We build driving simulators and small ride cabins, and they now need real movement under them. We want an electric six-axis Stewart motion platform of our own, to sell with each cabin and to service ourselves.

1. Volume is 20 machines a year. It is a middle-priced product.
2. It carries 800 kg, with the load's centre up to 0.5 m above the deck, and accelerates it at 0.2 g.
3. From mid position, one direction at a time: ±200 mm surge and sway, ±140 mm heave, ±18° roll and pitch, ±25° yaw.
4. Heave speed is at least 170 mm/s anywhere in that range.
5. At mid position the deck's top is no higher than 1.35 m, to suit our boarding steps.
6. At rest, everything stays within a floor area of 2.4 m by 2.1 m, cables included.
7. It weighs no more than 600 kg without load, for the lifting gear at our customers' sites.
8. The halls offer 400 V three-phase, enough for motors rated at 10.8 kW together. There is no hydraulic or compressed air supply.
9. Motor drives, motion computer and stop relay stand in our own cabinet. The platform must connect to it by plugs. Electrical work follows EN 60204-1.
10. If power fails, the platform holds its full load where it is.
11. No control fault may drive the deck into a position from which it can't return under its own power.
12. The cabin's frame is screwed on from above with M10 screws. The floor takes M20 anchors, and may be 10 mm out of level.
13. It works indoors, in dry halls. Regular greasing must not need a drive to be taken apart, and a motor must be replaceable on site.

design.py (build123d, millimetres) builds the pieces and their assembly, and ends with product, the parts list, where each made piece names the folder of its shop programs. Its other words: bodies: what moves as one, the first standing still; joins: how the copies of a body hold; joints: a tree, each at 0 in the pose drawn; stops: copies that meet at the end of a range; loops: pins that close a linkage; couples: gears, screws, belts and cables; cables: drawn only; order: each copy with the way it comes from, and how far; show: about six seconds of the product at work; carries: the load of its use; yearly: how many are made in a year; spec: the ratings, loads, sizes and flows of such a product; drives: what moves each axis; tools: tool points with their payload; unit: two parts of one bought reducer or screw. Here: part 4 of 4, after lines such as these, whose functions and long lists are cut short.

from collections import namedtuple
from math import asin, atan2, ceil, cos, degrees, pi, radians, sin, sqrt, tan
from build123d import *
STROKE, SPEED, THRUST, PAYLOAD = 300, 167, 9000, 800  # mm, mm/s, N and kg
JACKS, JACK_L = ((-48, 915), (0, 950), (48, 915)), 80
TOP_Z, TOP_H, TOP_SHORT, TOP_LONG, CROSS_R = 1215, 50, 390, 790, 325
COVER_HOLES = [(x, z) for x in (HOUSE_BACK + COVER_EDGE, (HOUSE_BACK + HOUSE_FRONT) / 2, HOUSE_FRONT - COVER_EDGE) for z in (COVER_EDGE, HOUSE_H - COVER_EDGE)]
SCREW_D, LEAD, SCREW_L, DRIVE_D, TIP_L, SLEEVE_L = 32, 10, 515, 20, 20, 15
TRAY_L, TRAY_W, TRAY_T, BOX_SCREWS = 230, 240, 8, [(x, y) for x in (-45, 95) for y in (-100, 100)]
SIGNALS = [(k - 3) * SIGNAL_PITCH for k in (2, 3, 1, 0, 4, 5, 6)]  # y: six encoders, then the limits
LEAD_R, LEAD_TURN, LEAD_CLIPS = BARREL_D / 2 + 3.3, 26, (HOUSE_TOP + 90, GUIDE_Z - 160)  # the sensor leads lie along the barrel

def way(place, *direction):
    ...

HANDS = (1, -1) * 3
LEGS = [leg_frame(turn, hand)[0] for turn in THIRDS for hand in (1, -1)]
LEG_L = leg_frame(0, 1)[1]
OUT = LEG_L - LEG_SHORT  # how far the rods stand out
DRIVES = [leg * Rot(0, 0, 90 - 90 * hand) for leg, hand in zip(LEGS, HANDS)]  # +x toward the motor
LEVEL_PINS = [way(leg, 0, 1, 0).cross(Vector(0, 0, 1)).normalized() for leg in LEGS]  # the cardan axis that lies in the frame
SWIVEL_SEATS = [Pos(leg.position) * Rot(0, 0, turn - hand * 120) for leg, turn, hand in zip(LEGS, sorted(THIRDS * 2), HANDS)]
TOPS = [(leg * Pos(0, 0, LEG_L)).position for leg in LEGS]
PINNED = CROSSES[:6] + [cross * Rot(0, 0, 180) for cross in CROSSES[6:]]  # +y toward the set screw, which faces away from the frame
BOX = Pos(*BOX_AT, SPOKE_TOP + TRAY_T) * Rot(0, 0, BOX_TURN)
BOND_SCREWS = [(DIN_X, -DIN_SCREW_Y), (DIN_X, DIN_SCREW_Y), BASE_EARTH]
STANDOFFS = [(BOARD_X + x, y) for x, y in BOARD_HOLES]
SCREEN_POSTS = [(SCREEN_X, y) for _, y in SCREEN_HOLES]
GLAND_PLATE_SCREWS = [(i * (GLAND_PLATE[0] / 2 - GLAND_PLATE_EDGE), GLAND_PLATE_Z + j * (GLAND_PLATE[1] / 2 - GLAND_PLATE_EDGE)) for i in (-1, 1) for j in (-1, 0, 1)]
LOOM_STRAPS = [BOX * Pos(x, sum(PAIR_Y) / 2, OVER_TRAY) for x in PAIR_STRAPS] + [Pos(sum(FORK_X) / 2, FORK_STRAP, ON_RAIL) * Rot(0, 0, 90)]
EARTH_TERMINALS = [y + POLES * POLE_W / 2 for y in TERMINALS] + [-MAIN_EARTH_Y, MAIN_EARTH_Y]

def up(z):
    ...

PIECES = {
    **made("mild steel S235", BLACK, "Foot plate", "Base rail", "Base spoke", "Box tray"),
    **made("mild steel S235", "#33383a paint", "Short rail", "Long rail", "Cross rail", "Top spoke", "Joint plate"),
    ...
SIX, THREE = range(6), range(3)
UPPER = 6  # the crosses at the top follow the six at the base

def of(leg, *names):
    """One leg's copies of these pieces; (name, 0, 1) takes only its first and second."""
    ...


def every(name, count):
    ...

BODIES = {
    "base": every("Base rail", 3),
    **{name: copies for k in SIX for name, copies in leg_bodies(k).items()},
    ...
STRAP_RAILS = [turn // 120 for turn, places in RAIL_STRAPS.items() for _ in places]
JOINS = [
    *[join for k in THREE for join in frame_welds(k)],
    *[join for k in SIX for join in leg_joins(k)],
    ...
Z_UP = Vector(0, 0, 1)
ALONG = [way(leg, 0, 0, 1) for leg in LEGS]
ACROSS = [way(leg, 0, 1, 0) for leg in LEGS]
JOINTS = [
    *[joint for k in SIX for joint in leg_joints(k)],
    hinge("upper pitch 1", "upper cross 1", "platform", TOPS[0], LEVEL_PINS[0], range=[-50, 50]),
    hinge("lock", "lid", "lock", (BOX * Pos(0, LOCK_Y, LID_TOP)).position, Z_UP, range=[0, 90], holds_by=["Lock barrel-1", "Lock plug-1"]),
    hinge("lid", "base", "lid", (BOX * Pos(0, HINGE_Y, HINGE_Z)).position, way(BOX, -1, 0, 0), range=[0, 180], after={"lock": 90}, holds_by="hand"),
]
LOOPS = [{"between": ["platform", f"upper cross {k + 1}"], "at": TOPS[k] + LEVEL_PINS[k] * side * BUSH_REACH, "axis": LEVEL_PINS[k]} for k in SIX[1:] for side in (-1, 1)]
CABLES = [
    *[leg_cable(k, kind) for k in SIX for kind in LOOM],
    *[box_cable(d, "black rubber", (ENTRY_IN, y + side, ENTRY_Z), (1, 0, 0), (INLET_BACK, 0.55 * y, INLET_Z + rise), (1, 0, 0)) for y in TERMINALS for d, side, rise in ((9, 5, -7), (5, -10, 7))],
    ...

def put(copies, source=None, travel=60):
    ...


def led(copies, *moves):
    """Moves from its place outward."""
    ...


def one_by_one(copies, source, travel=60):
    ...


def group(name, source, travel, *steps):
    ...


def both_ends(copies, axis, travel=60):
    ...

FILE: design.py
def bearing_steps(k, place, axis, *shaft_steps):
    """The shaft is pressed into the upper cone while a sleeve, put up through the empty lower seat and the rib, backs that cone.
    The lower bearing follows: its cup against the housing, then its cone against the shaft's far end. No press force passes through rollers."""
    upper, lower = (put(of(k, (f"{place} bearing outer ring", j), (f"{place} bearing inner ring", j)), axis * side, 90) for j, side in ((0, 1), (1, -1)))
    return [upper, *shaft_steps, lower]


def bush_steps(copies, axis, mouth):
    """Each bush goes in by the fork's mouth, and is pressed outward into its ear."""
    return [led([copy], axis * side * 18, mouth * 70) for copy, side in zip(copies, (-1, 1))]


def swivel_steps(k):
    return [*group(f"swivel unit {k + 1}", Z_UP, 60, put(of(k, "Swivel housing")), *bearing_steps(k, "Swivel", Z_UP, put(of(k, "Swivel seal"), Z_UP), put(of(k, "Swivel yoke"), Z_UP, 100)),
                   put(of(k, "Swivel lock nut"), -Z_UP), put(of(k, "Swivel end cap"), -Z_UP, 20), put(of(k, "Swivel nipple"), way(SWIVEL_SEATS[k], 0, 1, 0), 20),
                   *bush_steps(of(k, "Pin bush"), LEVEL_PINS[k], Z_UP)),
            put(of(k, "Swivel screw"), Z_UP)]


def cross_steps(cross, mouth, axis):
    """The block goes between the leg's ears, and the shaft is pressed through it."""
    return [*bush_steps(of(cross, "Shaft bush"), axis, mouth), put(of(cross, "Cross block"), mouth, 70), put(of(cross, "Cross shaft"), axis, 100)]


def pin_steps(cross):
    """One pin hangs this end of the leg in its frame."""
    k = cross % UPPER
    return [put(of(cross, "Cross pin"), LEVEL_PINS[k] * -HANDS[k], 100), *both_ends(of(cross, "Pin circlip"), LEVEL_PINS[k], 15), put(of(cross, "Cross pin screw"), way(PINNED[cross], 0, 1, 0), 40)]


def leg_steps(k):
    n, z, y, side = k + 1, ALONG[k], ACROSS[k], way(DRIVES[k], 0, 1, 0)
    key_side = way(DRIVES[k], 1, 0, 0)
    covers, cover_screws = of(k, "Side cover"), of(k, "Cover screw")
    return group(
        f"leg unit {n}", Z_UP, 300,
        put(of(k, "Belt housing")),
        *group(f"spindle {n}", z, 100, put(of(k, "Bearing carrier")), *bearing_steps(k, "Thrust", z, put(of(k, "Ball screw", "Ball nut"), z, 140)), put(of(k, "Carrier seal"), -z, 90),
               put(of(k, "Seal spacer"), -z, 90), put(of(k, "Thrust lock nut"), -z, 90), put(of(k, "Parallel key"), key_side, 20), put(of(k, "Piston nipple"), y, 20)),
        led(of(k, "Carrier screw"), z * 100, (side + key_side) * 150),
        led(of(k, "Screw pulley"), -z * 34, side * 130), led(of(k, ("End washer", 0)), -z * 5, side * 100), put(of(k, ("Pulley screw", 0)), -z, 90),
        put(of(k, "Foot yoke"), -z), put(of(k, "Lower yoke screw"), -z, 140),
        *group(f"piston {n}", z, 420, put(of(k, "Piston")), {"put": of(k, "Wear ring"), "in_place": "opened"}), led(of(k, "Piston screw"), -z * 30, y * 150),
        put(of(k, "Tip sleeve"), z), put(of(k, "Tip circlip"), z, 20),
        *group(f"rod {n} with its plug", z, 300, put(of(k, "Rod")), put(of(k, "Rod plug"), z), put(of(k, "Plug screw"), z), put(of(k, "Stop nut"), -z)),
        put(of(k, "Tie rod"), z), put(of(k, "Barrel"), z, 850), put(of(k, "Grease plug", "Breather"), y, 20),
        *group(f"head {n}", z, 300, put(of(k, "Barrel head")), put(of(k, "Rod bush"), -z), put(of(k, "Rod wiper"), z), put(of(k, "Bumper ring"), -z), put(of(k, "Buffer"), z)),
        put(of(k, "Tie rod nut"), z, 30),
        *group(f"guide {n}", -z, 200, put(of(k, "Guide block")), *both_ends(of(k, "Guide bush"), z)), put(of(k, "Guide screw"), z),
        put(of(k, "Sensor strip"), -y), put(of(k, "Strip screw"), -y), put(of(k, "Limit sensor"), -y), put(of(k, "Sensor nut"), -y),
        put(of(k, "Lead clip"), way(LEGS[k] * Rot(0, 0, HANDS[k] * LEAD_TURN), 0, -1, 0), 20),
        *group(f"side guide {n}", z, 700, put(of(k, "Side rod")), put(of(k, ("Flag nut", 0)), z), put(of(k, "Tie plate"), z)),
        put(of(k, ("Flag nut", 1)), -z), put(of(k, "Side rod nut"), -z), put(of(k, "Leg yoke"), z), put(of(k, "Upper yoke screw"), z, 110),
        put(of(k, "Motor slide"), side, 130),
        *group(f"motor {n}", z, 100, put(of(k, "Motor case", "Motor encoder cap", "Motor rotor")), *one_by_one(of(k, "Motor pulley", ("End washer", 1), ("Pulley screw", 1)), -z)),
        put(of(k, "Motor screw"), z), put(of(k, "Tension screw"), key_side), put(of(k, "Motor plug"), -z, 20),
        # With the motor slid inward, the endless belt goes in under both pulleys and is lifted onto them: "wound"
        {"put": of(k, "Timing belt"), "in_place": "wound"},
        *both_ends(covers, -side), put(of(k, "Loom clamp"), -y), put(cover_screws[: len(COVER_HOLES)], -side, 20), put(cover_screws[len(COVER_HOLES) :], side, 20),
        *cross_steps(k, -z, y), *cross_steps(k + UPPER, z, y),
    ) + pin_steps(k)


BOX_X, BOX_Y = way(BOX, 1, 0, 0), way(BOX, 0, 1, 0)
ORDER = [
    put(every("Foot plate", 3)), *one_by_one(every("Base rail", 3), Z_UP, 120), *one_by_one(every("Base spoke", 3), Z_UP, 120), put(["Box tray-1"], Z_UP),
    put(every("Levelling nut", 3 * len(JACKS)), Z_UP), put(every("Levelling screw", 3 * len(JACKS)), Z_UP, 100),
    *group("box shell", Z_UP, 60, put(["Box body-1"]), put(["Box rim-1"], Z_UP), *one_by_one(every("Box collar", 2), Z_UP), put(every("Hinge fixed leaf", 2), BOX_Y),
           put(every("Board standoff", len(STANDOFFS)) + every("Screen bar standoff", len(SCREEN_POSTS)), -Z_UP, 30)),
    put(["Terminal rail-1", "Earth lug-3"], Z_UP, 200), put(every("Box screw", len(BOX_SCREWS)) + every("Bonding screw", len(BOND_SCREWS)), Z_UP, 200),
    *one_by_one(every("Terminal block", 6) + every("Earth terminal", len(EARTH_TERMINALS)), Z_UP, 200),
    put(["Screen bar-1"], Z_UP, 200), put(every("Screen bar screw", len(SCREEN_POSTS)), Z_UP, 200), led(every("Screen clamp", 6), BOX_X * 16, Z_UP * 200),
    put(["Limit board-1"], Z_UP, 200), put(every("Board screw", len(STANDOFFS)), Z_UP, 200),
    *group("plate with its glands", -BOX_X, 60, put(["Gland plate-1"]), put(every("Cable gland", 6), -BOX_X), put(every("Gland nut", 6), BOX_X, 20)),
    put(every("Gland plate screw", len(GLAND_PLATE_SCREWS)), -BOX_X),
    put(["Earth screw-1"], -BOX_X), put(["Earth lug-1"], BOX_X, 20), put(["Earth nut-1"], BOX_X, 20), put(["Wire clip-1"], -BOX_Y, 20),
    put(every("Signal socket", len(SIGNALS)), BOX_X), put(every("Socket nut", len(SIGNALS)), -BOX_X, 20), put(["Power connector-1"], BOX_X), put(every("Connector screw", 4), -BOX_X, 20),
    {"group": "box lid", "steps": [put(["Box lid-1"]), put(every("Hinge moving leaf", 2), BOX_Y), put(["Earth stud-1"], -Z_UP), put(["Lid gasket-1"], -Z_UP), put(["Lock barrel-1", "Lock plug-1"], Z_UP),
                                   *one_by_one(["Lock nut-1", "Lock cam-1", "Cam screw-1", "Earth lug-2", "Earth nut-2", "Wire clip-2"], -Z_UP)]},
    led(["@box lid"], BOX_Y * 9, Z_UP * 80), put(["Hinge pin-1"], -BOX_X), put(["Hinge pin-2"], BOX_X),
    put(every("Loom clamp", 12)[6:], Z_UP), put(every("Rail screw", 6), Z_UP),
    *[step for k in SIX for step in swivel_steps(k)],
    *[step for k in SIX for step in leg_steps(k)],
    *group("top frame", Z_UP, 150, put(every("Short rail", 3)), put(every("Long rail", 3), Z_UP), put(every("Cross rail", 3), Z_UP), *one_by_one(every("Top spoke", 3), Z_UP),
           put(every("Joint plate", 3), Z_UP), put(every("Flange yoke", 3), -Z_UP), put(every("Flange dowel", 6), Z_UP), put(every("Flange screw", 12), -Z_UP, 100),
           *[step for k in SIX for step in bush_steps(of(k + UPPER, "Pin bush"), LEVEL_PINS[k], -Z_UP)]),
    *[step for k in SIX for step in pin_steps(k + UPPER)],
    {"put": every("Cable tie", len(STRAP_RAILS)) + ["Spoke tie-1"] + every("Loom tie", len(LOOM_STRAPS)), "in_place": "tied"},
]


NEUTRAL = -29  # the deck works about this height, with the legs near mid-stroke


def pose(x=0, y=0, z=0, roll=0, pitch=0, yaw=0):
    """The six changes in leg length, from the pose drawn, that put the middle of the deck there."""
    move = Pos(x, y, TOP_Z + NEUTRAL + z) * Rot(roll, pitch, yaw) * up(-TOP_Z)
    return {f"leg {k + 1}": round(((move * Pos(TOPS[k])).position - LEGS[k].position).length - LEG_L, 1) for k in SIX}


POSES = [pose(z=-NEUTRAL), pose(z=150), pose(z=-150), pose(roll=20), pose(pitch=20), pose(yaw=20), pose(x=140, y=-140), pose(z=-NEUTRAL)]
SHOW = [{"move": after, "seconds": ceil(10 * max(abs(after[leg] - before[leg]) for leg in after) / SPEED) / 10} for before, after in zip(POSES, POSES[1:])]

product = {
    "name": "Six-axis Stewart motion platform",
    "yearly": 20,
    "pieces": PIECES,
    "bodies": BODIES,
    "joins": JOINS,
    "joints": JOINTS,
    "loops": LOOPS,
    "stops": [stop for k in SIX for stop in ({"joint": f"leg {k + 1}", "at": -OUT, "between": of(k, "Tie plate", ("Buffer", 1))},
                                             {"joint": f"leg {k + 1}", "at": STROKE - OUT, "between": of(k, "Stop nut", "Bumper ring")})],
    "couples": [couple for k in SIX for couple in ({"follows": f"screw {k + 1}", "drive": f"leg {k + 1}", "ratio": -360 / LEAD, "between": of(k, "Ball screw", "Ball nut"), "unit": True},
                                                   {"follows": f"rotor {k + 1}", "drive": f"screw {k + 1}", "between": of(k, "Motor pulley", "Screw pulley"), "belt": f"Timing belt-{k + 1}"})],
    "drives": [{"joint": f"leg {k + 1}", "by": of(k, "Motor case", "Motor rotor"), "rated": THRUST, "peak": 2 * THRUST, "speed": SPEED, "brake": True} for k in SIX],
    "tools": [{"on": "Top spoke-1", "at": [0, 0, TOP_Z], "payload_kg": PAYLOAD}],
    "carries": [{"on": every("Joint plate", 3), "newtons": round(9.81 * PAYLOAD)}],
    "cables": CABLES,
    "order": ORDER,
    "show": SHOW,
    "spec": {"grams": 530000, "volts": 400, "watts": 10800, "loads": [{"joint": "leg 1", "newtons": THRUST}]},
}
